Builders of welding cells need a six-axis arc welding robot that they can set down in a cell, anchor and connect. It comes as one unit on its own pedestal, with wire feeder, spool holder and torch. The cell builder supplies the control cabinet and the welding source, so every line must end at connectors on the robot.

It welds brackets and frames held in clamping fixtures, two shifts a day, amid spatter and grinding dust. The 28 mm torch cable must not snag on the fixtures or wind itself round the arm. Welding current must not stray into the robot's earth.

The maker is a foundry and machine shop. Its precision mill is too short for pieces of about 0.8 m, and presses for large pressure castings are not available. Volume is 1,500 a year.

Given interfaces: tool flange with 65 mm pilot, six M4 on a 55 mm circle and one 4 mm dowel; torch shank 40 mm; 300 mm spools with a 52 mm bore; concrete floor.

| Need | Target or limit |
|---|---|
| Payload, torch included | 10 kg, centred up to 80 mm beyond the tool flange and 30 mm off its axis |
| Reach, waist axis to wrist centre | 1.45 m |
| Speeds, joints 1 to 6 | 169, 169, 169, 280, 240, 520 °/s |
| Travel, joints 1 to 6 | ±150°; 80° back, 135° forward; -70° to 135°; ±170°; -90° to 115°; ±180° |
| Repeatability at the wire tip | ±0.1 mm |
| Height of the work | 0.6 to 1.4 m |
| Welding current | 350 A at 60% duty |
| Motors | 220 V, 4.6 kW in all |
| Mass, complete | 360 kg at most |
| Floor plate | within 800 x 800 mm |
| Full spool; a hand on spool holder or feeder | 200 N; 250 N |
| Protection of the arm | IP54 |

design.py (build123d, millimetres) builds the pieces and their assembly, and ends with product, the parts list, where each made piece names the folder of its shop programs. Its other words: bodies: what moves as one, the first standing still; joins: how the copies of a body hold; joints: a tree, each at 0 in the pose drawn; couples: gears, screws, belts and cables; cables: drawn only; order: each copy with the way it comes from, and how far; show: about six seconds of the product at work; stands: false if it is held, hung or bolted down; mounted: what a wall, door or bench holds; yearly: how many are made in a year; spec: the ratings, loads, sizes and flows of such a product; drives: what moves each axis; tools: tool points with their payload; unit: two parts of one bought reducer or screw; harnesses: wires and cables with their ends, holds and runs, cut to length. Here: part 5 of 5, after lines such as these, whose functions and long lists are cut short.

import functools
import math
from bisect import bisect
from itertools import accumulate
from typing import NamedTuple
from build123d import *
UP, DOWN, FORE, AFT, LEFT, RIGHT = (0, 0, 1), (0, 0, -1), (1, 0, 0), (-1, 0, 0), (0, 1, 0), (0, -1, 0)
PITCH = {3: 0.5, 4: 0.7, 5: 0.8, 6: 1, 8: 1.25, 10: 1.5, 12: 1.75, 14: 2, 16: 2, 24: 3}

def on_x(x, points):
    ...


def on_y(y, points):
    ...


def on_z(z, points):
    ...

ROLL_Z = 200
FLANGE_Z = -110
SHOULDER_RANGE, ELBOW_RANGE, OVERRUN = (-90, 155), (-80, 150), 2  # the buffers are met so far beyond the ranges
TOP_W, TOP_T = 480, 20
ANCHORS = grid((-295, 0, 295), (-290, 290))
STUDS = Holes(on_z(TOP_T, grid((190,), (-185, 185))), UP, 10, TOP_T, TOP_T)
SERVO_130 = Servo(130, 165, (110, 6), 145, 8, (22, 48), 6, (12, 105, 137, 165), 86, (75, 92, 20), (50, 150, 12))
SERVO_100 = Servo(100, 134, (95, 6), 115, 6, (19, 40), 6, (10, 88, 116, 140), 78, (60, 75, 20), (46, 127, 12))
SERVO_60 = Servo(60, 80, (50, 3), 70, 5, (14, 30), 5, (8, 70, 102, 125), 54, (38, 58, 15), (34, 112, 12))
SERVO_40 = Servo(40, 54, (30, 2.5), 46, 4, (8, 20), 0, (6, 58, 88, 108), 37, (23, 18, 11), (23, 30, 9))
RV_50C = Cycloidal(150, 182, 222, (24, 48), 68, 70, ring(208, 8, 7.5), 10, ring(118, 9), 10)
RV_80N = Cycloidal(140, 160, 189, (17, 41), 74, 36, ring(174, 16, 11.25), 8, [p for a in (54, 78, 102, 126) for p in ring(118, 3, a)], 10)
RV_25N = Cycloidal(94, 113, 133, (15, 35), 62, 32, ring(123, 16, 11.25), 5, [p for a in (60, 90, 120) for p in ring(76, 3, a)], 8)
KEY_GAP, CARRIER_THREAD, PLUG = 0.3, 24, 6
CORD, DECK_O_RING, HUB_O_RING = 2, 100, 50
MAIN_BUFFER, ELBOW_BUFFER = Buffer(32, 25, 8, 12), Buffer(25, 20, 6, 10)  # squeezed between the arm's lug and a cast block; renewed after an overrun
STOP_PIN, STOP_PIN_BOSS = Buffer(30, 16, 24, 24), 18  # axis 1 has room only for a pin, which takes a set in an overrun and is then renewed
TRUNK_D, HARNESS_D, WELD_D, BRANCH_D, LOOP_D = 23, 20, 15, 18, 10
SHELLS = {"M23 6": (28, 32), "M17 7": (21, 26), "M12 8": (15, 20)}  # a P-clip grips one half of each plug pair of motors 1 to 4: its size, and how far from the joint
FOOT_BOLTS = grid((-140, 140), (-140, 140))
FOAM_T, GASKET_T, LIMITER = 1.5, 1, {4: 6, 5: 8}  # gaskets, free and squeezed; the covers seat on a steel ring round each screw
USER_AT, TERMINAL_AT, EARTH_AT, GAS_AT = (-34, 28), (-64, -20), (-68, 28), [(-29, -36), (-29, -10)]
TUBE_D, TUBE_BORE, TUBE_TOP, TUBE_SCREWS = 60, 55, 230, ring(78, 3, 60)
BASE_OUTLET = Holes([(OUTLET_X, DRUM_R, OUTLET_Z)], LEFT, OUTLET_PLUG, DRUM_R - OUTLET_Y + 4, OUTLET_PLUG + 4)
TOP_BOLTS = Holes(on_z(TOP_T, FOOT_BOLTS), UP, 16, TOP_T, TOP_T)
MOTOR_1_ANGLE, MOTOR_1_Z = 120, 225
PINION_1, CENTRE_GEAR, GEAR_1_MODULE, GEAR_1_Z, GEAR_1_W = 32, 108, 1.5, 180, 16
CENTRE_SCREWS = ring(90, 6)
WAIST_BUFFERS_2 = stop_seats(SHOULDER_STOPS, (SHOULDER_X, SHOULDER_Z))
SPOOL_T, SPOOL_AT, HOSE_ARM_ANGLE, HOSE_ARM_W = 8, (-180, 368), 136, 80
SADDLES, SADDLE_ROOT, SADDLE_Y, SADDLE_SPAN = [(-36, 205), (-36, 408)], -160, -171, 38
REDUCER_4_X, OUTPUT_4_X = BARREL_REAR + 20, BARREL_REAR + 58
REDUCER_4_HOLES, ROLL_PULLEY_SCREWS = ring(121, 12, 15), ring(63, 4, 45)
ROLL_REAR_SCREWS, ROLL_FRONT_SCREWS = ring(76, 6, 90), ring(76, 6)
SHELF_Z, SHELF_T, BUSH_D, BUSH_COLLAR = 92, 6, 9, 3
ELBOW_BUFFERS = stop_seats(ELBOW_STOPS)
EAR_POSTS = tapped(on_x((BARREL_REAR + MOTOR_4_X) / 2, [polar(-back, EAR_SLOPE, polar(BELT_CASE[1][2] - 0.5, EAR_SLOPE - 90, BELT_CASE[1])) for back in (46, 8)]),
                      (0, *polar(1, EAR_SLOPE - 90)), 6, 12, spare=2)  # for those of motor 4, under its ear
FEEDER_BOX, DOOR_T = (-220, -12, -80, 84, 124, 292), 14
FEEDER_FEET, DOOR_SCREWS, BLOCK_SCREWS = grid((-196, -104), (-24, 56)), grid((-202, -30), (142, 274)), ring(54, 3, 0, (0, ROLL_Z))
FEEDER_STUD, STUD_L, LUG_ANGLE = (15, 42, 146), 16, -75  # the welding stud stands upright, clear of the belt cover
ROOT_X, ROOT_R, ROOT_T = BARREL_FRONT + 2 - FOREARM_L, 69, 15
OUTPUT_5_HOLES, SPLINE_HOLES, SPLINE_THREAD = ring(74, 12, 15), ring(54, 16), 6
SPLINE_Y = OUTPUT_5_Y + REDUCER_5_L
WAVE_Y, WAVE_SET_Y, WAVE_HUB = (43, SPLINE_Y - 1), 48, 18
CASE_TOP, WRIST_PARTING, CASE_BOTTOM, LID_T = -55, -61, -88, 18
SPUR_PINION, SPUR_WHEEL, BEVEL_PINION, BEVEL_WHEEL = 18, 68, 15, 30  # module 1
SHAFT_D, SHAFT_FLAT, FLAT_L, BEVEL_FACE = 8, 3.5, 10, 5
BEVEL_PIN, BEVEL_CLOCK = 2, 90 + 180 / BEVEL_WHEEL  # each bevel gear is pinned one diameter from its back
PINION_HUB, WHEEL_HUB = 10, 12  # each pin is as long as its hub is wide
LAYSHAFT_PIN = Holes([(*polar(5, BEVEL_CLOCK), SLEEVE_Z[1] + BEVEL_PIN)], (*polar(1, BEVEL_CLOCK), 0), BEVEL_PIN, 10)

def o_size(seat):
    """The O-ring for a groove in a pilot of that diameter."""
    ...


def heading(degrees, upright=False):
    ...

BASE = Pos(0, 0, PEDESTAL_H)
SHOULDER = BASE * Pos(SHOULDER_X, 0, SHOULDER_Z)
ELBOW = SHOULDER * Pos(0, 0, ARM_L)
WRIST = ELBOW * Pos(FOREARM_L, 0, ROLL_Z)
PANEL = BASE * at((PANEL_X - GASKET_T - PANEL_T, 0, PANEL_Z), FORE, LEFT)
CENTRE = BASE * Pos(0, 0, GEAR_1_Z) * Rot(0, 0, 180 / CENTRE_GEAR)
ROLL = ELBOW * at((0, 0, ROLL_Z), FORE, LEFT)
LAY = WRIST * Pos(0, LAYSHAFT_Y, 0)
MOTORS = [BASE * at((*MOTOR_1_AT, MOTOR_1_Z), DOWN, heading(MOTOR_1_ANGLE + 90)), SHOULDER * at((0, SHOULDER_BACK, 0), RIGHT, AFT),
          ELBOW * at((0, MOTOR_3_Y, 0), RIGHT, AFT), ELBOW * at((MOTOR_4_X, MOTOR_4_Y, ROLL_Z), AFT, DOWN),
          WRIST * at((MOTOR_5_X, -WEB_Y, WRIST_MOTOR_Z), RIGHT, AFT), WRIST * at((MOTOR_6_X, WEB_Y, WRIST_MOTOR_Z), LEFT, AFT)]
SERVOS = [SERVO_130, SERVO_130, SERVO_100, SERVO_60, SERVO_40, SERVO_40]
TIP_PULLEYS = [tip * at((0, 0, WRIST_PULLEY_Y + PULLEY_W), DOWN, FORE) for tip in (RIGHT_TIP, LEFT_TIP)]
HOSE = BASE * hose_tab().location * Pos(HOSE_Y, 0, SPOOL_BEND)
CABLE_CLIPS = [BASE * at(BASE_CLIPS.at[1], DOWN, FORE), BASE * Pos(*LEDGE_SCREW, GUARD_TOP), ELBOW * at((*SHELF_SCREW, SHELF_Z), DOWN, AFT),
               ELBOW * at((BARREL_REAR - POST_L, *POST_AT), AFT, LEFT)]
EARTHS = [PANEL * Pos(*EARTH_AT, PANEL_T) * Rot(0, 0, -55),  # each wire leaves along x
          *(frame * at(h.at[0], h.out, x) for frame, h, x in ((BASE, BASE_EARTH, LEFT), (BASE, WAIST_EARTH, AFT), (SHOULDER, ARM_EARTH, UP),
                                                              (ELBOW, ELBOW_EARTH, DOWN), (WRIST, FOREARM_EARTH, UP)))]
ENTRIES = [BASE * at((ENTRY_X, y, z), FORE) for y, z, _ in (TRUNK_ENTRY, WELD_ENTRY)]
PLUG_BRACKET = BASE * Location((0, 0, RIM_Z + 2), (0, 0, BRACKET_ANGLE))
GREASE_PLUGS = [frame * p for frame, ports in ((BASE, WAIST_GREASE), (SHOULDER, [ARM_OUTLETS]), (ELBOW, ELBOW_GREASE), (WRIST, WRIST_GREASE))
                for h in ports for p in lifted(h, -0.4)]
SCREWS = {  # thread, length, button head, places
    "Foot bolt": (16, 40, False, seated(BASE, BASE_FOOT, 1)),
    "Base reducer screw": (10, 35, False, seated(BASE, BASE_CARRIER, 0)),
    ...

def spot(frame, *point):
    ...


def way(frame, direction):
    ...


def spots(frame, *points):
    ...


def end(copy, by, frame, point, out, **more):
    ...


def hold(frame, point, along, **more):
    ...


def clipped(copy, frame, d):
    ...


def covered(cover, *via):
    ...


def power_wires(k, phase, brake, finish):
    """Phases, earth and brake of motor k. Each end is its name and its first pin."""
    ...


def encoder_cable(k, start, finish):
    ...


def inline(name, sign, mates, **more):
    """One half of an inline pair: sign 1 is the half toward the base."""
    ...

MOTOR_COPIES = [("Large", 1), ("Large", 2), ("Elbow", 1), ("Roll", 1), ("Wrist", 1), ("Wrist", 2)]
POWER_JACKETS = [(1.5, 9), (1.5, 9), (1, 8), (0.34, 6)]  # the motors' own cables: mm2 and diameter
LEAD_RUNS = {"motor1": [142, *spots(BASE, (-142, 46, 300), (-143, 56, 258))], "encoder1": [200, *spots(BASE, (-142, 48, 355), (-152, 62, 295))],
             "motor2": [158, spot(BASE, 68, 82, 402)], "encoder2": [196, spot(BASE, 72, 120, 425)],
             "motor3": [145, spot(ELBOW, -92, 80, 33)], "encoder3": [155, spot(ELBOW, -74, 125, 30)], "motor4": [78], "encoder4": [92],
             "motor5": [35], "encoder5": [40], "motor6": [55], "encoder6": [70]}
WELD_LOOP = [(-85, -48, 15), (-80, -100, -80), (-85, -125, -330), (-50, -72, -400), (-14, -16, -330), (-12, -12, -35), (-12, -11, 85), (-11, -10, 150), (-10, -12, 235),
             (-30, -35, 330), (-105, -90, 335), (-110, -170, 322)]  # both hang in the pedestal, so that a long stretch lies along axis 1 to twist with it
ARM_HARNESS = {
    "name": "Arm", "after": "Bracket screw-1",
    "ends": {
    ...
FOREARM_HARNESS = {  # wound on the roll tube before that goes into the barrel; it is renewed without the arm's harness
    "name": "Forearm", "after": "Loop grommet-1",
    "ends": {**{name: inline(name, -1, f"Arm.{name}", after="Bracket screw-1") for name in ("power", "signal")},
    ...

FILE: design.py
def lead_lines(k, lead):
    """Motors 1 to 4 stand in the open and have jacketed power cables; the wrist's motors have sleeved wires."""
    run, wires = ["motor", *LEAD_RUNS[f"{lead}{k}"], "plug"], power_wires(k, ("plug", 1), ("plug", 5), ("motor", 1))
    if lead == "encoder":
        return {"runs": [run], "cables": [encoder_cable(k, ("plug", 1), ("motor", 1))]}
    if k > len(POWER_JACKETS):
        return {"runs": [covered("sleeve", *run)], "wires": wires}
    (mm2, d), cores = POWER_JACKETS[k - 1], [[net, str(n), str(n), size.split()[-1], amps] for n, (net, _, _, size, amps) in enumerate(wires, 1)]
    return {"runs": [run], "cables": [{"kind": f"6x{mm2} PUR motor cable 600 V", "d": d, "from": "plug", "to": "motor", "cores": cores}]}


def motor_lead(k, lead, outlet):
    (motor_name, copy), (out, back, _) = MOTOR_COPIES[k - 1], outlet
    part = "encoder" if back > SERVOS[k - 1].ends[2] else "stator"
    return {"name": f"{lead.title()} {k} lead", "after": "Bracket screw-1", **lead_lines(k, lead),
            "ends": {"motor": end(f"{motor_name} motor {part}-{copy}", "lead", MOTORS[k - 1], (out, 0, -back), FORE),
                     "plug": inline(f"{lead}{k}", -1, f"{'Forearm' if k > 4 else 'Arm'}.{lead}{k}")}}


MOTOR_LEADS = [motor_lead(k, lead, outlet) for k, m in enumerate(SERVOS, 1) for lead, outlet in (("motor", m.lead), ("encoder", m.signal))]

WELDING_CABLE = {
    "name": "Welding cable", "after": "Saddle screw-1",
    "ends": {"terminal": end("Welding terminal-1", "ferrule", PANEL, (*TERMINAL_AT, 22), UP, amps=500, mm2=95),
             "lug": end("Feeder block-1", "ring M8", ELBOW, FEEDER_STUD, heading(LUG_ANGLE), row=UP, amps=500, mm2=95)},
    "holds": {**{f"clip{k}": {**clipped(f"Cable clip-{k}", CABLE_CLIPS[k - 1], WELD_D), "after": "Panel screw-1"} for k in (1, 2, 4)},
              "entry": hold(ENTRIES[1], (0, 0, 4), UP, by="Cable seal-1", after="Panel screw-1"),  # the cable slides back through it as the panel goes on
              **{f"saddle{k}": hold(SHOULDER, (x, SADDLE_Y - WELD_D / 2, z), UP, by=f"Saddle-{k}") for k, (x, z) in enumerate(SADDLES, 1)}},
    "runs": [["terminal", 128, "entry", 38, "clip1", 1600, *spots(BASE, *WELD_LOOP), "clip2",
              530, *spots(SHOULDER, (-90, -192, -130), (-15, -190, -30), (-25, -184, 100)), "saddle1", 204, "saddle2",
              590, *spots(ELBOW, (-60, -205, -110), (-105, -255, 0), (-40, -235, 115), (28, -140, 148)), "clip4", 105, "lug"]],
    "wires": [["ARC", "terminal.1", "lug.1", "70 mm2 flex silicone 600 V black", 270]],  # what 350 A at 60% duty heats like
}

HARNESSES = [ARM_HARNESS, FOREARM_HARNESS, *MOTOR_LEADS, WELDING_CABLE]

WIRE_HOSE = {  # a sheath of 1.8 m that guides the welding wire; it hangs free between its couplings, and its middle points only follow the links
    "d": 13, "finish": "black rubber",
    "through": [[body, spot(frame, *point), way(frame, direction)] for body, frame, point, direction in (
        ("waist", HOSE, (0, 0, SPOOL_T + BUSH_COLLAR + 60), UP), ("waist", BASE, (-615, 260, 745), (-0.85, -0.45, 0.25)), ("waist", BASE, (-760, 150, 715), (-0.7, -0.6, -0.45)),
        ("waist", BASE, (-875, -30, 640), (0.05, -1, -0.1)), ("lower arm", BASE, (-735, -190, 720), (0.65, -0.2, 0.75)),
        ("elbow", BASE, (-410, -65, 1105), (0.65, 0.3, 0.7)), ("elbow", ELBOW, (FEEDER_BOX[0] - 40, 0, ROLL_Z - 12), FORE))]}
HOSE_SLEEVES = [{**WIRE_HOSE, "d": 22, "through": ends} for ends in (WIRE_HOSE["through"][:2], WIRE_HOSE["through"][-2:])]

TORCH_CABLE = {  # comes with the torch: power braid, liner, gas way and switch leads, with a swivel at the feeder
    "d": 28, "finish": "black rubber",  # 728 long, 6 more than the straight wrist takes; the slack bows between the beams, drawn as if it turned with the wrist
    "through": [[body, spot(frame, *point), way(frame, direction)] for body, frame, point, direction in (
        ("elbow", ROLL, (0, 0, FEEDER_BOX[1] + 30), UP), ("forearm", WRIST, (ROOT_X, 0, 0), FORE), ("forearm", WRIST, (-320, 0, -2), FORE),
        ("wrist", WRIST, (-27, 0, 13), heading(-45, True)), ("wrist", WRIST, (3, 0, -59), DOWN), ("flange", WRIST, (0, 0, -100), DOWN))]}


# The product
BLUE, BLACK, STEEL = "#0a62d2 paint", "#18181a paint", "steel"
IRON, CAST_ALU, ALU, MILD, SHEET = "ductile iron", "aluminium A356", "aluminium 6061-T6", "mild steel S235", "steel DC01"
GEAR_STEEL, SHAFT_STEEL, ACETAL, NBR, FOAM = "case-hardening steel 16MnCr5", "alloy steel 42CrMo4", "acetal (POM)", "rubber NBR", "foam"  # the foam is closed-cell neoprene
PHENOLIC = "phenolic laminate"


def made(material, finish, *names):
    return {name: {"folder": name.lower().replace(" ", "_"), "material": material, "finish": finish} for name in names}


def threads(points, d, start, end, male=False, pitch=None, on=on_z):
    return [{"male": male, "d": d, "pitch": pitch or PITCH[d], "from": a, "to": b} for a, b in zip(on(start, points), on(end, points))]


def unit(bought, finish, grams, tapped_holes=(), material="steel"):
    return {"bought": bought, "finish": finish, "material": material, "grams": grams, **({"threads": tapped_holes} if tapped_holes else {})}


def servo(name, m, rating, grams):
    bought = f"AC servo motor 220 V {rating}, {m.square} flange, shaft {m.shaft[0]} x {m.shaft[1]}, with oil seal, 24 V brake and 17-bit absolute encoder"
    tip = threads([(0, 0)], 6, m.shaft[1], m.shaft[1] - 18) if m.square > 60 else ()
    return {f"{name} stator": unit(bought, BLACK, round(0.58 * grams)), f"{name} rotor": unit(bought, STEEL, round(0.22 * grams), tip),
            f"{name} brake": unit(bought, BLACK, round(0.17 * grams)), f"{name} encoder": unit(bought, "black plastic", round(0.03 * grams), material="PA6-GF30")}


def cycloidal(name, r, bought, grams, input_threads=()):
    return {f"{name} reducer case": unit(bought, BLUE, round(0.42 * grams)), f"{name} reducer input": unit(bought, STEEL, round(0.05 * grams), input_threads),
            f"{name} reducer carrier": unit(bought, STEEL, round(0.53 * grams), threads(r.output_holes, r.output_screw, 0, CARRIER_THREAD))}


def bearing(name, bought, grams):
    return {f"{name} inner": unit(bought, STEEL, round(0.35 * grams)), f"{name} outer": unit(bought, STEEL, round(0.65 * grams))}


def rubber(bought, grams):
    return unit(bought, "black rubber", grams, material=NBR)


def named(*items):
    """Copies: "Pin-2" is itself, ("Pin", 1, 3) is Pin-1 to Pin-3, a screw's name is all its copies, another name its first copy."""
    copies = []
    for item in items:
        if isinstance(item, str) and item.rpartition("-")[2].isdigit():
            copies.append(item)
        else:
            name, first, last = item if isinstance(item, tuple) else (item, 1, len(SCREWS[item][3]) if item in SCREWS else 1)
            copies += [f"{name}-{k}" for k in range(first, last + 1)]
    return copies


def motor(name, k=1, rotor=False):
    return [f"{name} motor {part}-{k}" for part in ["stator", "brake", "encoder"] + ["rotor"] * rotor]


def rings(name, k=1):
    return f"{name} inner-{k}", f"{name} outer-{k}"


def put(way, travel, *items):
    copies = list(items) if str(items[0])[0] == "@" else named(*items)
    return {"put": copies, "from": way, "travel": travel} if way else {"put": copies}


def first(*items):
    return put(None, 0, *items)


def drive_in(way, *names):
    return put(way, 10 + max(SCREWS[copy.rpartition("-")[0]][1] for copy in named(*names)), *names)


def group(name, way, travel, *steps):
    return [{"group": name, "steps": list(steps)}, put(way, travel, "@" + name)]


def earth(k, travel=40):
    return [put(way(EARTHS[k - 1], UP), travel, f"Earth {part}-{k}") for part in ("washer", "screw")]


def hinge(name, on, moves, place, axis, *limits):
    return {"name": name, "type": "hinge", "on": on, "moves": moves, "at": spot(place), "axis": axis, **({"range": limits} if limits else {})}


ROLL_UNIT = "hollow strain wave reducer, size 32, 50:1, wide bore 52 to order, with crossed-roller bearing"
BEND_UNIT = "strain wave reducer SHF-17-100-2SO, 100:1, with sealed crossed-roller bearing, O-rings and Oldham hub"
FEEDER = "robot wire feeder 24 V 80 W, four rolls, with encoder and gas valve"
TORCH = "air-cooled MIG robot torch 350 A, 35 degree neck, with collision sensor"

PIECES = {
    **made(MILD, BLUE, "Floor plate", "Pedestal wall", "Top plate", "Connector panel"),
    **made(IRON, BLUE, "Base", "Waist", "Lower arm"),
    **made(CAST_ALU, BLUE, "Elbow housing", "Elbow hood", "Belt cover", "Forearm", "Right cover", "Left cover", "Wrist housing"),
    **made(ALU, BLUE, "Wrist lid"),
    **made(SHEET, BLUE, "Battery cover"),
    **made(SHEET, BLACK, "Waist guard", "Waist lid"),
    **made(MILD, BLACK, "Spool arm", "Feeder bracket", "Plug bracket"),
    **made(MILD, "zinc steel", "Motor plate", "Nut plate"),
    **made(FOAM, "black rubber", "Panel gasket", "Battery gasket", "Cover gasket", "Belt gasket", "Hood gasket", "Hood seal"),
    **made(MILD, "blackened steel", "Cable tube"),
    **made(GEAR_STEEL, STEEL, "Waist pinion", "Centre gear"),
    **made(SHAFT_STEEL, "blackened steel", "Spindle", "Trunnion"),
    **made(SHAFT_STEEL, STEEL, "Bevel shaft", "Input shaft", "Bearing sleeve", "Seal sleeve", "Layshaft", "Lower wheel", "Upper wheel"),
    **made(ALU, "aluminium", "Roll tube", "Clip spacer", "Cable post", "Roll motor pulley", "Roll pulley", "Wrist motor pulley", "Bend pulley", "Twist pulley",
           "Input housing", "Torch flange", "Torch bar", "Torch clamp"),
    **made(ACETAL, "white plastic", "Guide tube", "Insulator", "Tube liner"),
    **made(PHENOLIC, "light grey plastic", "Insulating disc"),
    **made("FR4", "green", "Battery board"),
    **servo("Large motor", SERVO_130, "1.5 kW, 7.2 N m, to 4000 rpm", 7800), **servo("Elbow motor", SERVO_100, "1 kW, 3.2 N m, to 5000 rpm", 4500),
    **servo("Roll motor", SERVO_60, "400 W, 1.27 N m, to 6000 rpm", 1700), **servo("Wrist motor", SERVO_40, "100 W, 0.32 N m, to 6000 rpm", 700),
    **cycloidal("Waist", RV_50C, "hollow cycloidal reducer RV-50C, 490 N m, with output seal", 14600, threads(CENTRE_SCREWS, 5, 0, -9)),
    **cycloidal("Shoulder", RV_80N, "cycloidal reducer RV-80N-129, 784 N m, with output seal", 9300),
    **cycloidal("Elbow", RV_25N, "cycloidal reducer RV-25N-107.66, 245 N m, with output seal", 3800),
    "Roll reducer case": unit(ROLL_UNIT, STEEL, 1250), "Roll reducer output": unit(ROLL_UNIT, STEEL, 1100, threads(ROLL_REAR_SCREWS, 6, 38, 24)),
    "Roll wave generator": unit(ROLL_UNIT, STEEL, 650, threads(ROLL_PULLEY_SCREWS, 3, -23.5, -14.5)),
    "Bend reducer case": unit(BEND_UNIT, STEEL, 200, threads(SPLINE_HOLES, 3, SPLINE_Y, SPLINE_Y - SPLINE_THREAD)),
    "Bend reducer output": unit(BEND_UNIT, STEEL, 300),
    "Bend wave generator": unit(BEND_UNIT, STEEL, 70, [t for on in (on_x, on_y) for t in threads([(0, WAVE_SET_Y)], 3, WAVE_HUB / 2, SHAFT_D / 2, on=on)]),
    "Bevel pinion": unit("hardened and ground straight bevel gear, module 1, 15 teeth, with pin hole", "blackened steel", 6),
    "Bevel wheel": unit("hardened and ground straight bevel gear, module 1, 30 teeth, with pin hole", "blackened steel", 18),
    **bearing("Centre bearing", "ball bearing 6814 C3, 70 x 90 x 10", 135), **bearing("Roll bearing", "ball bearing 6820-2RS C3, 100 x 125 x 13", 310),
    **bearing("Thin bearing", "ball bearing 6810-2RS C3, 50 x 65 x 7", 52), **bearing("Spindle bearing", "crossed-roller bearing CRBH 6013, preloaded, 60 x 90 x 13", 300),
    **bearing("Bevel bearing", "BEARING 688", 4), **bearing("Layshaft bearing", "BEARING 608", 12), **bearing("Input bearing", "BEARING 608", 12),  # all are sealed (2RS) and C3
    "Roll belt": rubber("toothed belt HTD 425-5M-9", 15), "Bend belt": rubber("toothed belt HTD 525-5M-9", 18), "Twist belt": rubber("toothed belt HTD 710-5M-9", 25),
    "Tube seal": rubber("radial shaft seal 60 x 75 x 8", 18), "Spindle seal": rubber("radial shaft seal 65 x 78 x 7", 15), "Guide seal": rubber("radial shaft seal 50 x 60 x 4", 6),
    "Wheel seal": rubber("radial shaft seal G 50 x 58 x 4", 4.5),
    **{name: {"bought": f"ORING {o_size(seat)}x{CORD}"} for name, seat in (
        ("Waist O-ring", RV_50C.body), ("Shoulder O-ring", RV_80N.body), ("Elbow O-ring", RV_25N.body),
        ("Large motor O-ring", SERVO_130.pilot[0]), ("Elbow motor O-ring", SERVO_100.pilot[0]))},
    **{name: {"bought": f"ORING {d}x{CORD}"} for name, d in (("Tube O-ring", TUBE_D), ("Deck O-ring", DECK_O_RING), ("Hub O-ring", HUB_O_RING))},
    **{name: unit(f"compression limiter for M{d}, {LIMITER[d]} x {GASKET_T}", "zinc steel", grams) for name, d, grams in (("Cover limiter", 4, 0.11), ("Panel limiter", 5, 0.22))},
    **{name: unit(f"flanged insulating bush for M{d}", "black plastic", grams, material="PA6-GF30") for name, d, grams in (("Insulating bush", 6, 1), ("Coupling bush", 16, 5))},
    "Tool bush": unit("flanged insulating bush for M4, fabric laminate", "black plastic", 0.7, material=PHENOLIC),
    "Stud boot": rubber("angled insulating boot for an M8 stud and lug", 12),
    "Mastering plug": rubber("pull plug with sealing bead and collar, for a 4 hole", 0.3),
    "Trunk seal": rubber("slit sealing grommet for a 40 hole, IP54", 18), "Cable seal": rubber("slit sealing grommet for a 30 hole, IP54", 12),
    "Standoff": unit("blind self-clinching standoff M3 x 8", "zinc steel", 0.6, threads([(0, 0)], 3, 8, 2)),
    "Elbow grommet": rubber("slit sealing grommet for a 40 hole and 18 cable, IP54", 15), "Loop grommet": rubber("slit cable bush for a 13 hole", 1),
    "Stop pin": unit(f"stop pin M{STOP_PIN.screw}, class 10.9, with bonded polyurethane collar", BLUE, 135, threads([(0, 0)], STOP_PIN.screw, 0, -STOP_PIN.shank, True)),
    **{name: unit(f"polyurethane buffer {b.d} x {b.height}, 95 Shore A, with steel stud M{b.screw}", BLUE, grams, threads([(0, 0)], b.screw, 0, -b.shank, True), "TPU")
       for name, b, grams in (("Buffer", MAIN_BUFFER, 38), ("Elbow buffer", ELBOW_BUFFER, 19))},
    "Trunk clip": unit(f"P-clip DIN 3016, {TRUNK_D} x 15", "zinc steel", 19),
    **{f"{name} plug clip": unit(f"P-clip DIN 3016, {d} x 15", "zinc steel", grams) for name, (d, _), grams in zip(("Power", "Roll", "Encoder"), SHELLS.values(), (22, 18, 13))},
    "Harness clip": unit(f"P-clip DIN 3016, {HARNESS_D} x 15", "zinc steel", 18), "Cable clip": unit(f"P-clip DIN 3016, {WELD_D} x 15", "zinc steel", 13),
    "Loop clip": unit(f"P-clip DIN 3016, {LOOP_D} x 15", "zinc steel", 9), "Saddle": unit(f"two-hole saddle clip DIN 1597, rubber-lined, {WELD_D}", "zinc steel", 12),
    "Power socket": unit("heavy-duty bulkhead connector, size 16B, modular: 12 contacts 830 V 40 A, 12 contacts 250 V 10 A, and earth", "light grey paint", 260, material="aluminium"),
    "Signal socket": unit("heavy-duty EMC bulkhead connector, size 10B, modular: 12 contacts 10 A, 42 screened contacts 4 A", "light grey paint", 210, material="aluminium"),
    "Feeder socket": unit("M23 panel socket, 17 contacts", "nickel", 55, threads([(0, 0)], 20, 0, 16, True, 1.5), "brass"),
    "Welding terminal": unit("insulated welding panel socket 70-95, 500 A", "black plastic", 130, threads([(0, 0)], 20, 0, 22, True, 1.5), "brass"),
    "Gas bulkhead": unit("push-in bulkhead fitting for 6 mm hose", "nickel", 20, threads([(0, 0)], 12, 0, 16, True), "brass"),
    "Hose coupling": unit("wire hose quick coupling M16", "black plastic", 90, threads([(0, 0)], 16, 0, 24, True), "brass"),
    "Spool hub": unit("braked spool hub for 300 mm spools with 52 bore", "black plastic", 520, threads([(0, 0)], 12, 0, 24)),
    "Feeder case": unit(FEEDER, "#2c2c30 paint", 4300, threads(FEEDER_FEET, 6, FEEDER_BOX[4], FEEDER_BOX[4] + 16)
                        + threads(DOOR_SCREWS, 4, FEEDER_BOX[3] - DOOR_T, FEEDER_BOX[3] - DOOR_T - 10, on=on_y) + threads(BLOCK_SCREWS, 4, FEEDER_BOX[1], FEEDER_BOX[1] - 10, on=on_x)),
    "Feeder door": unit(FEEDER, "#b02a26 paint", 300), "Feeder block": unit(FEEDER, "brass", 280, material="brass"), "Feeder shroud": unit(FEEDER, "black plastic", 55, material="PA6-GF30"),
    "Torch socket": unit(TORCH, "black plastic", 220, material="brass"), "Torch nut": unit(TORCH, "brass", 70, material="brass"),
    "Collision sensor": unit(TORCH, "aluminium", 520, material="aluminium"), "Sensor boot": unit(TORCH, "black plastic", 60, material="PA6"),
    "Sensor plug": unit(TORCH, "black plastic", 2, material="PVC"), "Sensor lead": unit(TORCH, "black plastic", 15, material="PVC"), "Torch neck": unit(TORCH, "black plastic", 190, material="copper"),
    "Gas nozzle": unit(TORCH, "nickel", 80, material="copper"), "Contact tip": unit(TORCH, "copper", 50, material="copper"),
    "Earth washer": unit("serrated lock washer DIN 6798 A5.3", "zinc steel", 0.4), "Tool washer": unit("thick washer DIN 7349, 4.3 x 12 x 1.6", "zinc steel", 1.2),
    **{name: unit(f"spring pin ISO 8752, {BEVEL_PIN} x {length}", "blackened steel", 0.2, material="spring steel") for name, length in (("Spring pin", PINION_HUB), ("Long spring pin", WHEEL_HUB))},
    "Sleeve shim": unit("shim washer DIN 988, 4 x 8, 0.3 to 0.7 as measured", STEEL, 0.15), "Pinion shim": unit("shim washer 8 x 10, 0.3 to 0.7 as measured", STEEL, 0.1),
    "Bearing shim": unit("shim ring 80 x 89.8, 0.3 to 0.7 as measured", STEEL, 5), "Pulley spacer": unit("shim washer 8 x 12 x 1", STEEL, 0.5),
    "Tool dowel": unit("insulating dowel pin 4 x 16, ground laminate", "light grey plastic", 0.3, material=PHENOLIC),
    # Only what stands above the floor is drawn of the anchors; their nuts draw against the concrete
    "Anchor": unit("wedge anchor M16, the part above the floor", "zinc steel", 100, threads([(0, 0)], 16, 0, 62, True)),
    **{name: {"bought": standard} for name, standard in (
        ("Washer", "ISO7089 M16"), ("Anchor nut", "ISO4032 M16"), ("Stud", "ROD M10x70"), ("Stud nut", "ISO4035 M10"), ("Foot dowel", "ISO2338 10x30"),
        ("Socket nut", "ISO4035 M20x1.5"), ("Bulkhead nut", "ISO4035 M12"), ("Coupling nut", "ISO4035 M16"),
        ("Grease plug", "ISO4026 M6x6"), ("Outlet plug", "ISO4026 M12x12"), ("Clinch nut", "CLINCH M6"), ("Pinion set screw", "ISO4026 M6x6"),
        ("Pulley set screw", "ISO4026 M4x4"), ("Wave set screw", "ISO4026 M3x5"))},
    **{name: {"bought": f"{'ISO7380' if button else 'ISO4762'} M{d}x{length}"} for name, (d, length, button, _) in SCREWS.items()},
}
for finish, names in ((BLUE, ("Shoulder hub screw", "Shoulder case screw", "Elbow hub screw", "Elbow case screw", "Grease plug")),
                      ("zinc steel", ("Guard screw", "Lid screw", "Saddle screw", "Hood screw", "Right cover screw", "Left cover screw"))):
    PIECES.update({name: {**PIECES[name], "finish": finish, "material": STEEL} for name in names})
PIECES["Top plate"]["threads"] = threads([p[:2] for p in STUDS.at], STUDS.d, TOP_T, 0) + threads(FOOT_BOLTS, TOP_BOLTS.d, TOP_T, 0)

BODIES = {
    "base": named("Floor plate", "Base"),
    "waist": named("Waist", ("Grease plug", 1, 2), "Earth washer-3", "Earth screw-3", "Waist reducer case", "Waist O-ring", "Waist reducer screw", "Centre bearing outer", "Tube seal", *motor("Large", 1), *motor("Large", 2),
                   ("Large motor O-ring", 1, 2), "Waist motor screw", "Shoulder motor screw", "Shoulder reducer case", "Shoulder O-ring", "Shoulder case screw",
                   "Waist guard", "Guard screw", "Clinch nut", "Waist lid", "Lid screw", "Spool arm", "Spool arm screw", "Spool hub", "Spool hub screw",
                   "Hose coupling", "Coupling nut", ("Coupling bush", 1, 2), "Stop pin", ("Buffer", 1, 2), "Trunk clip-2", "Harness clip-1", ("Clip screw", 2, 3), "Cable clip-2", "Short clip screw-1",
                   "Plug bracket", "Plug bracket screw", ("Power plug clip", 1, 2), ("Encoder plug clip", 1, 2), ("Clip screw", 8, 9), ("Short clip screw", 3, 4)),
    "centre gear": named("Centre gear", "Waist reducer input", "Centre gear screw", "Centre bearing inner"),
    "waist rotor": named("Large motor rotor-1", "Waist pinion", "Pinion set screw"),
    "shoulder rotor": named("Large motor rotor-2", "Shoulder reducer input", "Shoulder gear screw"),
    "lower arm": named("Lower arm", ("Hub O-ring", 1, 2), "Shoulder reducer carrier", "Elbow reducer carrier", "Shoulder hub screw", "Elbow hub screw", ("Saddle", 1, 2), "Saddle screw",
                       ("Harness clip", 2, 3), ("Clip screw", 4, 5), ("Grease plug", 3, 4), "Earth washer-4", "Earth screw-4"),
    "elbow": named("Elbow housing", "Grease plug-5", "Elbow reducer case", "Elbow O-ring", "Elbow case screw", *motor("Elbow"), "Elbow motor O-ring", "Elbow motor screw", "Elbow hood",
                   "Hood screw", "Clip spacer", "Spacer screw", "Harness clip-4", "Loop clip", "Clip screw-7", "Elbow grommet", ("Elbow buffer", 1, 2), "Earth washer-5", "Earth screw-5",
                   "Hood gasket", "Hood seal", "Belt gasket", "Guide seal", ("Cover limiter", 21, 29), ("Cable post", 1, 5), "Cable clip-4", "Post screw", "Feeder shroud", "Stud boot",
                   "Power plug clip-3", "Roll plug clip", ("Encoder plug clip", 3, 4), "Long post screw",
                   "Feeder bracket", ("Insulating bush", 1, 4), "Cable clip-3", "Short clip screw-2", "Bracket screw", ("Insulator", 1, 4), "Feeder screw",
                   "Feeder case", "Feeder door", "Door screw", "Feeder block", "Block screw", *motor("Roll"), "Nut plate",
                   "Roll motor screw", "Roll belt", "Belt cover", "Belt cover screw", "Roll reducer case", "Roll case screw", "Roll bearing outer"),
    "elbow rotor": named("Elbow motor rotor", "Elbow reducer input", "Elbow gear screw"),
    "roll rotor": named("Roll motor rotor", "Roll motor pulley", "Pulley set screw-1"),
    "roll input": named("Roll wave generator", "Roll pulley", "Roll pulley screw"),
    "forearm": named("Forearm", "Mastering plug", "Forearm screw", "Roll reducer output", "Roll tube", "Roll tube screw", "Guide tube", "Loop grommet", "Roll bearing inner",
                     ("Cover gasket", 1, 2), ("Cover limiter", 1, 16), "Right cover", "Left cover", "Right cover screw", "Left cover screw", *motor("Wrist", 1), *motor("Wrist", 2),
                     ("Motor plate", 1, 2), "Bend motor screw", "Twist motor screw", "Bend plate screw", "Twist plate screw", "Bend belt", "Twist belt",
                     "Bend reducer case", "Bend case screw", "Input housing", "Spline screw", ("Input bearing outer", 1, 2), "Thin bearing outer-1", "Earth washer-6", "Earth screw-6"),
    "bend rotor": named("Wrist motor rotor-1", "Wrist motor pulley-1", "Pulley set screw-2"),
    "twist rotor": named("Wrist motor rotor-2", "Wrist motor pulley-2", "Pulley set screw-3"),
    "bend input": named("Input shaft", "Bend wave generator", ("Wave set screw", 1, 2), ("Input bearing inner", 1, 2), "Pulley spacer", "Bend pulley", "Pulley set screw-4"),
    "wrist": named("Wrist housing", ("Grease plug", 6, 9), "Bend reducer output", "Bend output screw", "Trunnion", "Trunnion screw", "Thin bearing inner-1",
                   ("Bevel bearing outer", 1, 2), "Bearing sleeve", ("Layshaft bearing outer", 1, 2), "Spindle bearing outer", "Wrist lid", "Wrist lid screw", "Spindle seal",
                   "Seal sleeve", "Bearing shim", ("Sleeve shim", 1, 2), "Sleeve screw"),
    "bevel shaft": named("Bevel shaft", "Bevel pinion", "Pinion shim", "Spring pin-1", ("Bevel bearing inner", 1, 2), "Twist pulley", "Pulley set screw-5"),
    "layshaft": named("Layshaft", "Bevel wheel", "Long spring pin", ("Layshaft bearing inner", 1, 2)),
    "flange": named("Spindle", "Lower wheel", "Upper wheel", "Wheel seal", "Wheel screw", "Spindle bearing inner", "Tool dowel", "Insulating disc", ("Tool bush", 1, 6), ("Tool washer", 1, 6), "Tool screw",
                    "Torch flange", "Torch bar", "Torch bar screw", "Torch clamp",
                    "Torch clamp screw", "Torch socket", ("Torch nut", 1, 2), "Collision sensor", "Sensor boot", "Sensor plug", "Sensor lead", "Torch neck", "Gas nozzle", "Contact tip"),
}

WELDS = [("Pedestal wall-1", "Pedestal wall-2"), *((f"Pedestal wall-{k}", plate) for k in (1, 2) for plate in ("Floor plate-1", "Top plate-1"))]  # MAG butt and fillet welds
PRESSED = [  # dowels, lip seals, grommets and clinch parts are drawn at their nominal size, without the oversize that holds them
    ("Top plate", ("Foot dowel", 1, 2)), ("Battery cover", ("Standoff", 1, 4)), ("Waist guard", "Clinch nut"),
    ("Waist", "Tube seal"), ("Waist reducer input", "Centre bearing inner"),
    ("Elbow housing", "Roll bearing outer", "Elbow grommet"), ("Roll tube", "Roll bearing inner", "Guide tube", "Loop grommet"), ("Forearm", "Mastering plug"),
    ("Input housing", ("Input bearing outer", 1, 2)), ("Input shaft", ("Input bearing inner", 1, 2)),
    ("Trunnion", "Thin bearing inner-1", ("Bevel bearing outer", 1, 2)), ("Bevel shaft", "Bevel pinion", "Spring pin-1", ("Bevel bearing inner", 1, 2)),
    ("Bearing sleeve", ("Layshaft bearing outer", 1, 2)),
    ("Layshaft", "Long spring pin", ("Layshaft bearing inner", 1, 2)), ("Bevel pinion", "Spring pin-1"), ("Bevel wheel", "Long spring pin"),
    ("Spindle", "Tool dowel"), ("Wrist lid", "Spindle seal"), ("Upper wheel", "Wheel seal"), ("Wrist housing", "Seal sleeve"),
    ("Base", "Trunk seal", "Cable seal"), ("Cable tube", ("Tube liner", 1, 2)), ("Belt cover", "Guide seal"), ("Feeder block", "Stud boot"),
]

# Every screw and nut goes in with sealing thread locker, the wrist lid, the seal sleeve, the input housing and the trunnion with liquid gasket
ARM_ORDER = [  # on a stand that leaves the base open from below
    first("Waist"), put(DOWN, 90, "Tube seal"),
    *group("waist reducer", DOWN, 90, first("Waist reducer case", "Waist reducer carrier", "Waist reducer input"), put(UP, 60, "Waist O-ring"),
           put(UP, 40, "Centre gear"), drive_in(UP, "Centre gear screw"), put(UP, 20, *rings("Centre bearing"))),
    drive_in(DOWN, "Waist reducer screw"), put(DOWN, 40, "Stop pin"),
    *group("base", DOWN, 90, first("Base"), put(UP, 80, "Deck O-ring")), drive_in(DOWN, "Base reducer screw"),
    *group("tube", DOWN, 240, first("Cable tube"), put(UP, 160, "Tube O-ring"), put(DOWN, 85, "Tube liner-1")), drive_in(DOWN, "Tube screw"), put(UP, 85, "Tube liner-2"),
    *earth(2, 150), put(AFT, 160, "Trunk seal", "Cable seal"), put(DOWN, 70, "Trunk clip-1", "Cable clip-1"), drive_in(DOWN, "Clip screw-1", "Clip screw-6"), *earth(3),
    *group("waist drive", UP, 70, first(*motor("Large", 1, True)), put(DOWN, 60, "Large motor O-ring-1"), put(DOWN, 50, "Waist pinion"),
           put(heading(MOTOR_1_ANGLE + 90), 15, "Pinion set screw")),
    drive_in(UP, "Waist motor screw"), put(UP, 40, "Trunk clip-2", "Harness clip-1"), drive_in(UP, ("Clip screw", 2, 3)),
    put(UP, 120, "Power plug clip-1"), put(UP, 120, "Encoder plug clip-1"), drive_in(UP, ("Clip screw", 8, 9)),
    *group("plug bracket", UP, 130, first("Plug bracket"), put(way(PLUG_BRACKET, RIGHT), 20, "Power plug clip-2", "Encoder plug clip-2"),
           drive_in(way(PLUG_BRACKET, RIGHT), ("Short clip screw", 3, 4))),
    drive_in(UP, "Plug bracket screw"),
    *group("shoulder reducer", RIGHT, 60, first("Shoulder reducer case", "Shoulder reducer carrier", "Shoulder reducer input"), put(LEFT, 50, "Shoulder O-ring")),
    drive_in(RIGHT, "Shoulder case screw"),
    *group("shoulder drive", LEFT, 70, first(*motor("Large", 2, True)), put(RIGHT, 60, "Large motor O-ring-2")),
    drive_in(LEFT, "Shoulder motor screw"), drive_in(RIGHT, "Shoulder gear screw"), *(put(h.out, 20, f"Buffer-{k}") for k, h in enumerate(WAIST_BUFFERS_2, 1)),
    *group("lower arm", RIGHT, 60, first("Lower arm"), put(LEFT, 50, ("Hub O-ring", 1, 2))),
    drive_in(RIGHT, "Shoulder hub screw"), put(RIGHT, 60, ("Harness clip", 2, 3)), drive_in(RIGHT, ("Clip screw", 4, 5)), *earth(4),
    *group("elbow", LEFT, 60,
           first("Elbow housing"),
           *group("elbow reducer", RIGHT, 60, first("Elbow reducer case", "Elbow reducer carrier", "Elbow reducer input"), put(LEFT, 50, "Elbow O-ring")),
           drive_in(RIGHT, "Elbow case screw"),
           *group("elbow drive", LEFT, 90, first(*motor("Elbow", 1, True)), put(RIGHT, 50, "Elbow motor O-ring")),
           drive_in(LEFT, "Elbow motor screw"), drive_in(RIGHT, "Elbow gear screw"), *(put(h.out, 20, f"Elbow buffer-{k}") for k, h in enumerate(ELBOW_BUFFERS, 1)),
           *group("roll reducer", AFT, 200, first("Roll reducer case", "Roll reducer output", "Roll wave generator"),
                  *group("roll tube", FORE, 100, first("Roll tube"), put(AFT, 25, "Guide tube")), put(FORE, 150, "Roll tube screw"), put(FORE, 30, "Loop grommet")),
           drive_in(AFT, "Roll case screw"), put(FORE, 30, *rings("Roll bearing")),
           *group("roll drive", FORE, 45, first(*motor("Roll", 1, True)), put(AFT, 20, "Roll motor pulley"), put(DOWN, 25, "Pulley set screw-1")), put(AFT, 35, "Nut plate"),
           put(AFT, 30, "Roll belt"), put(AFT, 30, "Roll pulley"), drive_in(AFT, "Roll pulley screw"),
           drive_in(FORE, "Roll motor screw"),  # tightened while the motor is drawn outward and the belt is taut
           put(AFT, 35, "Belt gasket"), put(AFT, 25, ("Cover limiter", 21, 25)), put(AFT, 35, "Belt cover"), drive_in(AFT, "Belt cover screw"), put(AFT, 15, "Guide seal"),
           put(EAR_POSTS.out, 20, ("Cable post", 4, 5)), put(EAR_POSTS.out, 20, "Roll plug clip", "Encoder plug clip-4"), drive_in(EAR_POSTS.out, ("Post screw", 2, 3)),
           put(AFT, 30, "Cable post"), put(AFT, 30, "Cable clip-4"), drive_in(AFT, "Post screw-1"), put(LEFT, 20, "Elbow grommet"), *earth(5),
           *(put(LEFT, 30, copy) for copy in ("Cable post-2", "Power plug clip-3", "Cable post-3", "Encoder plug clip-3")), drive_in(LEFT, "Long post screw"),
           put(RIGHT, 30, "Clip spacer", "Loop clip"), put(RIGHT, 30, "Harness clip-4"), drive_in(RIGHT, "Spacer screw", "Clip screw-7")),
    drive_in(RIGHT, "Elbow hub screw"), put(FORE, 30, "Forearm"), drive_in(FORE, "Forearm screw"), *earth(6),
    *group("wrist", FORE, 130,
           first("Wrist housing"), put(DOWN, 45, "Seal sleeve"), put(DOWN, 45, ("Sleeve shim", 1, 2)),
           *group("layshaft", DOWN, 110, first("Bearing sleeve"),
                  *group("spur pinion", DOWN, 65, first("Layshaft"), put(UP, 60, *rings("Layshaft bearing", 1))),
                  put(UP, 25, *rings("Layshaft bearing", 2)), put(UP, 20, "Bevel wheel"), put(LAYSHAFT_PIN.out, 25, "Long spring pin")),
           put(DOWN, 50, "Sleeve screw"), put(RIGHT, 40, "Bend reducer case", "Bend reducer output"), drive_in(RIGHT, "Bend output screw")),
    *group("bend input", RIGHT, 50, first("Input housing"),
           *group("input shaft", LEFT, 45, first("Input shaft"), put(RIGHT, 40, *rings("Input bearing", 1))),  # pressed in by the outer ring
           put(RIGHT, 30, *rings("Input bearing", 2)),  # pressed by both rings at once, with the shaft's end on the anvil
           put(LEFT, 30, "Bend wave generator"), put(FORE, 15, "Wave set screw-1"), put(UP, 15, "Wave set screw-2")),
    drive_in(RIGHT, "Spline screw", "Bend case screw"), put(RIGHT, 20, "Pulley spacer"),
    *group("trunnion", LEFT, 40, first("Trunnion"),
           *group("bevel shaft", RIGHT, 45, first("Bevel shaft"), put(RIGHT, 20, "Bevel pinion"), put(DOWN, 20, "Spring pin-1"), put(LEFT, 40, "Pinion shim"),
                  put(LEFT, 40, *rings("Bevel bearing", 1))),
           put(LEFT, 25, *rings("Bevel bearing", 2))),
    drive_in(LEFT, "Trunnion screw"), put(LEFT, 40, *rings("Thin bearing")),  # the bevel mesh is tried and shimmed before the flange shuts it in
    *group("flange", DOWN, 50, first("Wrist lid"), put(UP, 25, "Bearing shim"), put(UP, 25, *rings("Spindle bearing")), put(DOWN, 30, "Spindle"), put(DOWN, 20, "Spindle seal", "Tool dowel"),
           put(UP, 20, "Lower wheel"), put(UP, 20, "Upper wheel"), put(UP, 15, "Wheel seal"), drive_in(DOWN, "Wheel screw")),
    drive_in(DOWN, "Wrist lid screw"),  # a key in the bore now turns the half wheels against each other at the mesh's tightest spot, and the wheel screws are tightened
    *(step for k, (axis, way, behind) in enumerate((("Bend", RIGHT, LEFT), ("Twist", LEFT, RIGHT)), 1) for step in (
        *group(f"{axis.lower()} drive", way, 130, first(*motor("Wrist", k, True)), put(way, 30, f"Motor plate-{k}"), drive_in(behind, f"{axis} motor screw"),
               put(way, 20, f"Wrist motor pulley-{k}"), put(AFT, 15, f"Pulley set screw-{k + 1}")),
        drive_in(way, f"{axis} plate screw"), put(way, 25, f"{axis} belt"), put(way, 25, f"{axis} pulley"), put(FORE, 45, f"Pulley set screw-{k + 3}"))),
    *(put(way(place, UP), 15, f"Grease plug-{k}") for k, place in enumerate(GREASE_PLUGS, 1)), put(BASE_OUTLET.out, 20, "Outlet plug"),
    *group("feeder", AFT, 120, first("Feeder case", "Feeder door", "Feeder block", "Feeder shroud"), drive_in(LEFT, "Door screw"), drive_in(FORE, "Block screw"),
           put(DOWN, 20, ("Insulator", 1, 4)), put(DOWN, 20, "Feeder bracket"), put(DOWN, 15, ("Insulating bush", 1, 4)),
           drive_in(DOWN, "Feeder screw"), put(DOWN, 20, "Cable clip-3"), drive_in(DOWN, "Short clip screw-2")),
    drive_in(RIGHT, "Bracket screw"),
    put(UP, 30, "Waist lid"), drive_in(UP, "Lid screw"),
    *group("guard", RIGHT, 50, first("Waist guard"), put(DOWN, 10, "Clinch nut")), drive_in(RIGHT, "Guard screw"), put(UP, 30, "Cable clip-2"), drive_in(UP, "Short clip screw-1"),
    put(RIGHT, 30, ("Saddle", 1, 2)), drive_in(RIGHT, "Saddle screw"), put(UP, 160, "Stud boot"), put(AFT, 20, "Panel gasket"), put(AFT, 10, ("Panel limiter", 1, 6)),
    *group("panel", AFT, 45, first("Connector panel"), put(AFT, 30, "Power socket", "Signal socket", "Feeder socket", "Welding terminal", ("Gas bulkhead", 1, 2)), drive_in(AFT, "Socket screw"),
           put(FORE, 30, ("Socket nut", 1, 2), ("Bulkhead nut", 1, 2), "Earth washer"), drive_in(FORE, "Earth screw-1")),
    drive_in(AFT, "Panel screw"), put(LEFT, 20, "Battery gasket"), put(LEFT, 10, ("Cover limiter", 17, 20)),
    *group("battery", LEFT, 45, first("Battery cover"), put(LEFT, 15, ("Standoff", 1, 4)), put(RIGHT, 15, "Battery board"), drive_in(RIGHT, "Board screw")),
    drive_in(LEFT, "Hatch screw"), put(RIGHT, 70, "Hood gasket"), put(RIGHT, 20, ("Cover limiter", 26, 29)),
    *group("hood", RIGHT, 70, first("Elbow hood"), put(LEFT, 55, "Hood seal")), put(RIGHT, 80, "Hood screw"),
    put(RIGHT, 20, "Mastering plug"), put(RIGHT, 30, "Cover gasket-1"), put(RIGHT, 25, ("Cover limiter", 1, 8)), put(RIGHT, 30, "Right cover"), drive_in(RIGHT, "Right cover screw"),
    put(LEFT, 30, "Cover gasket-2"), put(LEFT, 25, ("Cover limiter", 9, 16)), put(LEFT, 30, "Left cover"), drive_in(LEFT, "Left cover screw"),
]
ORDER = [
    *ARM_ORDER,
    *group("pedestal", DOWN, 100,  # the finished arm is lowered onto it
           first("Floor plate"), put(UP, 40, "Pedestal wall-1"), put(AFT, 40, "Pedestal wall-2"), put(UP, 40, "Top plate"),
           put(UP, 30, ("Foot dowel", 1, 2), ("Stud", 1, 2)), put(UP, 60, ("Stud nut", 1, 2))),
    put(UP, 70, ("Anchor", 1, 6)), put(UP, 60, ("Washer", 1, 6)), put(UP, 60, ("Anchor nut", 1, 6)),
    *({"put": [copy], "path": [[0, 0, 50], [0, y, 0]]} for k, (_, y) in enumerate(FOOT_BOLTS, 1) for copy in (f"Washer-{len(ANCHORS) + k}", f"Foot bolt-{k}")),
    *group("spool holder", LEFT, 40, first("Spool arm"), put(LEFT, 20, "Spool hub"), drive_in(RIGHT, "Spool hub screw"),
           put(way(HOSE, DOWN), 20, "Coupling bush-1"), put(way(HOSE, UP), 20, "Coupling bush-2"), put(way(HOSE, UP), 35, "Hose coupling"), put(way(HOSE, DOWN), 30, "Coupling nut")),
    drive_in(LEFT, "Spool arm screw"), put(DOWN, 20, "Insulating disc"), put(DOWN, 20, "Torch flange"), put(DOWN, 35, ("Tool bush", 1, 6)),
    put(DOWN, 20, ("Tool washer", 1, 6)), drive_in(DOWN, "Tool screw"),
    *group("torch mount", AFT, 90, first("Torch bar"), put(FORE, 20, "Torch clamp"), drive_in(AFT, ("Torch bar screw", 3, 4))), drive_in(AFT, ("Torch bar screw", 1, 2)),
    put(DOWN, 160, "Torch socket", ("Torch nut", 1, 2), "Collision sensor", "Sensor boot", "Sensor plug", "Sensor lead", "Torch neck", "Gas nozzle", "Contact tip"),
    drive_in(RIGHT, "Torch clamp screw"),
]

product = {
    "name": "Six-axis hollow-wrist arc welding robot, 10 kg, 1.45 m",
    "yearly": 1500,
    "pieces": PIECES,
    "bodies": BODIES,
    "joins": [*([a, b, "weld"] for a, b in WELDS), *([copy, *named(host), "press"] for host, *items in PRESSED for copy in named(*items)),
              ["Torch clamp-1", "Collision sensor-1", "clamp"], ["Hood seal-1", "Elbow hood-1", "glue"]],
    "joints": [  # each axis alone; the controller keeps the torch off the pedestal and the waist. The stops of axes 1 to 3 lie 2 degrees beyond
        hinge("waist", "base", "waist", BASE, UP, -167, 167),
        hinge("shoulder", "waist", "lower arm", SHOULDER, LEFT, *SHOULDER_RANGE),
        hinge("elbow", "lower arm", "elbow", ELBOW, RIGHT, *ELBOW_RANGE),
        hinge("roll", "elbow", "forearm", ROLL * Pos(0, 0, OUTPUT_4_X), FORE, -190, 190),
        hinge("bend", "forearm", "wrist", WRIST, LEFT, -105 - 90, 130 - 90),  # drawn 90 down
        hinge("twist", "wrist", "flange", WRIST * Pos(0, 0, CASE_BOTTOM), UP, -210, 210),
        hinge("centre gear", "waist", "centre gear", CENTRE, UP),
        hinge("waist rotor", "waist", "waist rotor", MOTORS[0], UP),
        hinge("shoulder rotor", "waist", "shoulder rotor", MOTORS[1], LEFT),
        hinge("elbow rotor", "elbow", "elbow rotor", MOTORS[2], RIGHT),
        hinge("roll input", "elbow", "roll input", ROLL * Pos(0, 0, REDUCER_4_X), FORE),
        hinge("roll rotor", "elbow", "roll rotor", MOTORS[3], FORE),
        hinge("bend input", "forearm", "bend input", TIP_PULLEYS[0], LEFT),
        hinge("bend rotor", "forearm", "bend rotor", MOTORS[4], LEFT),
        hinge("layshaft", "wrist", "layshaft", LAY, UP),
        hinge("bevel shaft", "wrist", "bevel shaft", TIP_PULLEYS[1], LEFT),
        hinge("twist rotor", "forearm", "twist rotor", MOTORS[5], LEFT),
    ],
    "couples": [
        {"follows": "centre gear", "drive": "waist", "ratio": -32.54, "between": named("Waist reducer input", "Waist reducer carrier"), "unit": True},
        {"follows": "waist rotor", "drive": "centre gear", "ratio": -CENTRE_GEAR / PINION_1, "between": named("Waist pinion", "Centre gear")},
        {"follows": "shoulder rotor", "drive": "shoulder", "ratio": 129, "between": named("Shoulder reducer input", "Shoulder reducer carrier"), "unit": True},
        {"follows": "elbow rotor", "drive": "elbow", "ratio": -107.66, "between": named("Elbow reducer input", "Elbow reducer carrier"), "unit": True},
        {"follows": "roll input", "drive": "roll", "ratio": -50, "between": named("Roll wave generator", "Roll reducer output"), "unit": True},
        {"follows": "roll rotor", "drive": "roll input", "between": named("Roll motor pulley", "Roll pulley"), "belt": "Roll belt-1"},
        {"follows": "bend input", "drive": "bend", "ratio": -100, "between": named("Bend wave generator", "Bend reducer output"), "unit": True},
        {"follows": "bend rotor", "drive": "bend input", "between": named("Wrist motor pulley-1", "Bend pulley"), "belt": "Bend belt-1"},
        {"follows": "layshaft", "drive": "twist", "ratio": -SPUR_WHEEL / SPUR_PINION, "between": named("Layshaft", "Lower wheel")},
        {"follows": "bevel shaft", "drive": "layshaft", "ratio": BEVEL_WHEEL / BEVEL_PINION, "between": named("Bevel pinion", "Bevel wheel")},
        {"follows": "twist rotor", "drive": "bevel shaft", "between": named("Wrist motor pulley-2", "Twist pulley"), "belt": "Twist belt-1"},
    ],
    "drives": [  # the lesser of the reducer's rating and what the motor gives through the gearing
        {"joint": "waist", "by": named("Large motor stator-1", "Large motor rotor-1"), "rated": 490, "peak": 1225, "speed": 169, "brake": True},
        {"joint": "shoulder", "by": named("Large motor stator-2", "Large motor rotor-2"), "rated": 740, "peak": 1960, "speed": 169, "brake": True},
        {"joint": "elbow", "by": named("Elbow motor stator", "Elbow motor rotor"), "rated": 245, "peak": 612, "speed": 169, "brake": True},
        {"joint": "roll", "by": named("Roll motor stator", "Roll motor rotor"), "rated": 53, "peak": 151, "speed": 280, "brake": True},
        {"joint": "bend", "by": named("Wrist motor stator-1", "Wrist motor rotor-1"), "rated": 24, "peak": 54, "speed": 240, "brake": True},
        {"joint": "twist", "by": named("Wrist motor stator-2", "Wrist motor rotor-2"), "rated": 6, "peak": 12, "speed": 520, "brake": True, "with": "bend"},
    ],
    "tools": [{"on": "Spindle-1", "at": spot(WRIST, 0, 0, FLANGE_Z), "payload_kg": 10}],
    "harnesses": HARNESSES,
    "cables": [WIRE_HOSE, *HOSE_SLEEVES, TORCH_CABLE],
    "order": ORDER,
    "show": [
        {"move": {"waist": -24, "shoulder": 48, "elbow": 4, "roll": 25, "bend": -52, "twist": -110}, "seconds": 1.5},
        {"move": {"waist": 0, "shoulder": 39, "elbow": -11, "roll": 0, "bend": -56, "twist": 0}, "seconds": 1.5, "steady": True},
        {"move": {"waist": 24, "shoulder": 48, "elbow": 4, "roll": -25, "bend": -52, "twist": 110}, "seconds": 1.5, "steady": True},
        {"move": {"waist": 0, "shoulder": 0, "elbow": 0, "roll": 0, "bend": 0, "twist": 0}, "seconds": 1.5},
    ],
    "stands": False,
    "mounted": named("Floor plate", ("Anchor", 1, 6)),
    "spec": {"grams": 325000, "volts": 220, "watts": 4600, "ip": 54, "mates": [["Spindle-1", "PCD 55"]],
             "loads": [{"on": "Spool hub-1", "newtons": 200, "way": DOWN},  # a full spool, and a hand that leans on the spool arm or the feeder
                       {"on": "Spool arm-1", "newtons": 250, "way": LEFT, "at": spot(HOSE)},
                       {"on": "Feeder case-1", "newtons": 250, "way": LEFT, "at": spot(ELBOW, FEEDER_FEET[2][0], FEEDER_BOX[2], FEEDER_BOX[5] - 12)}]},
}
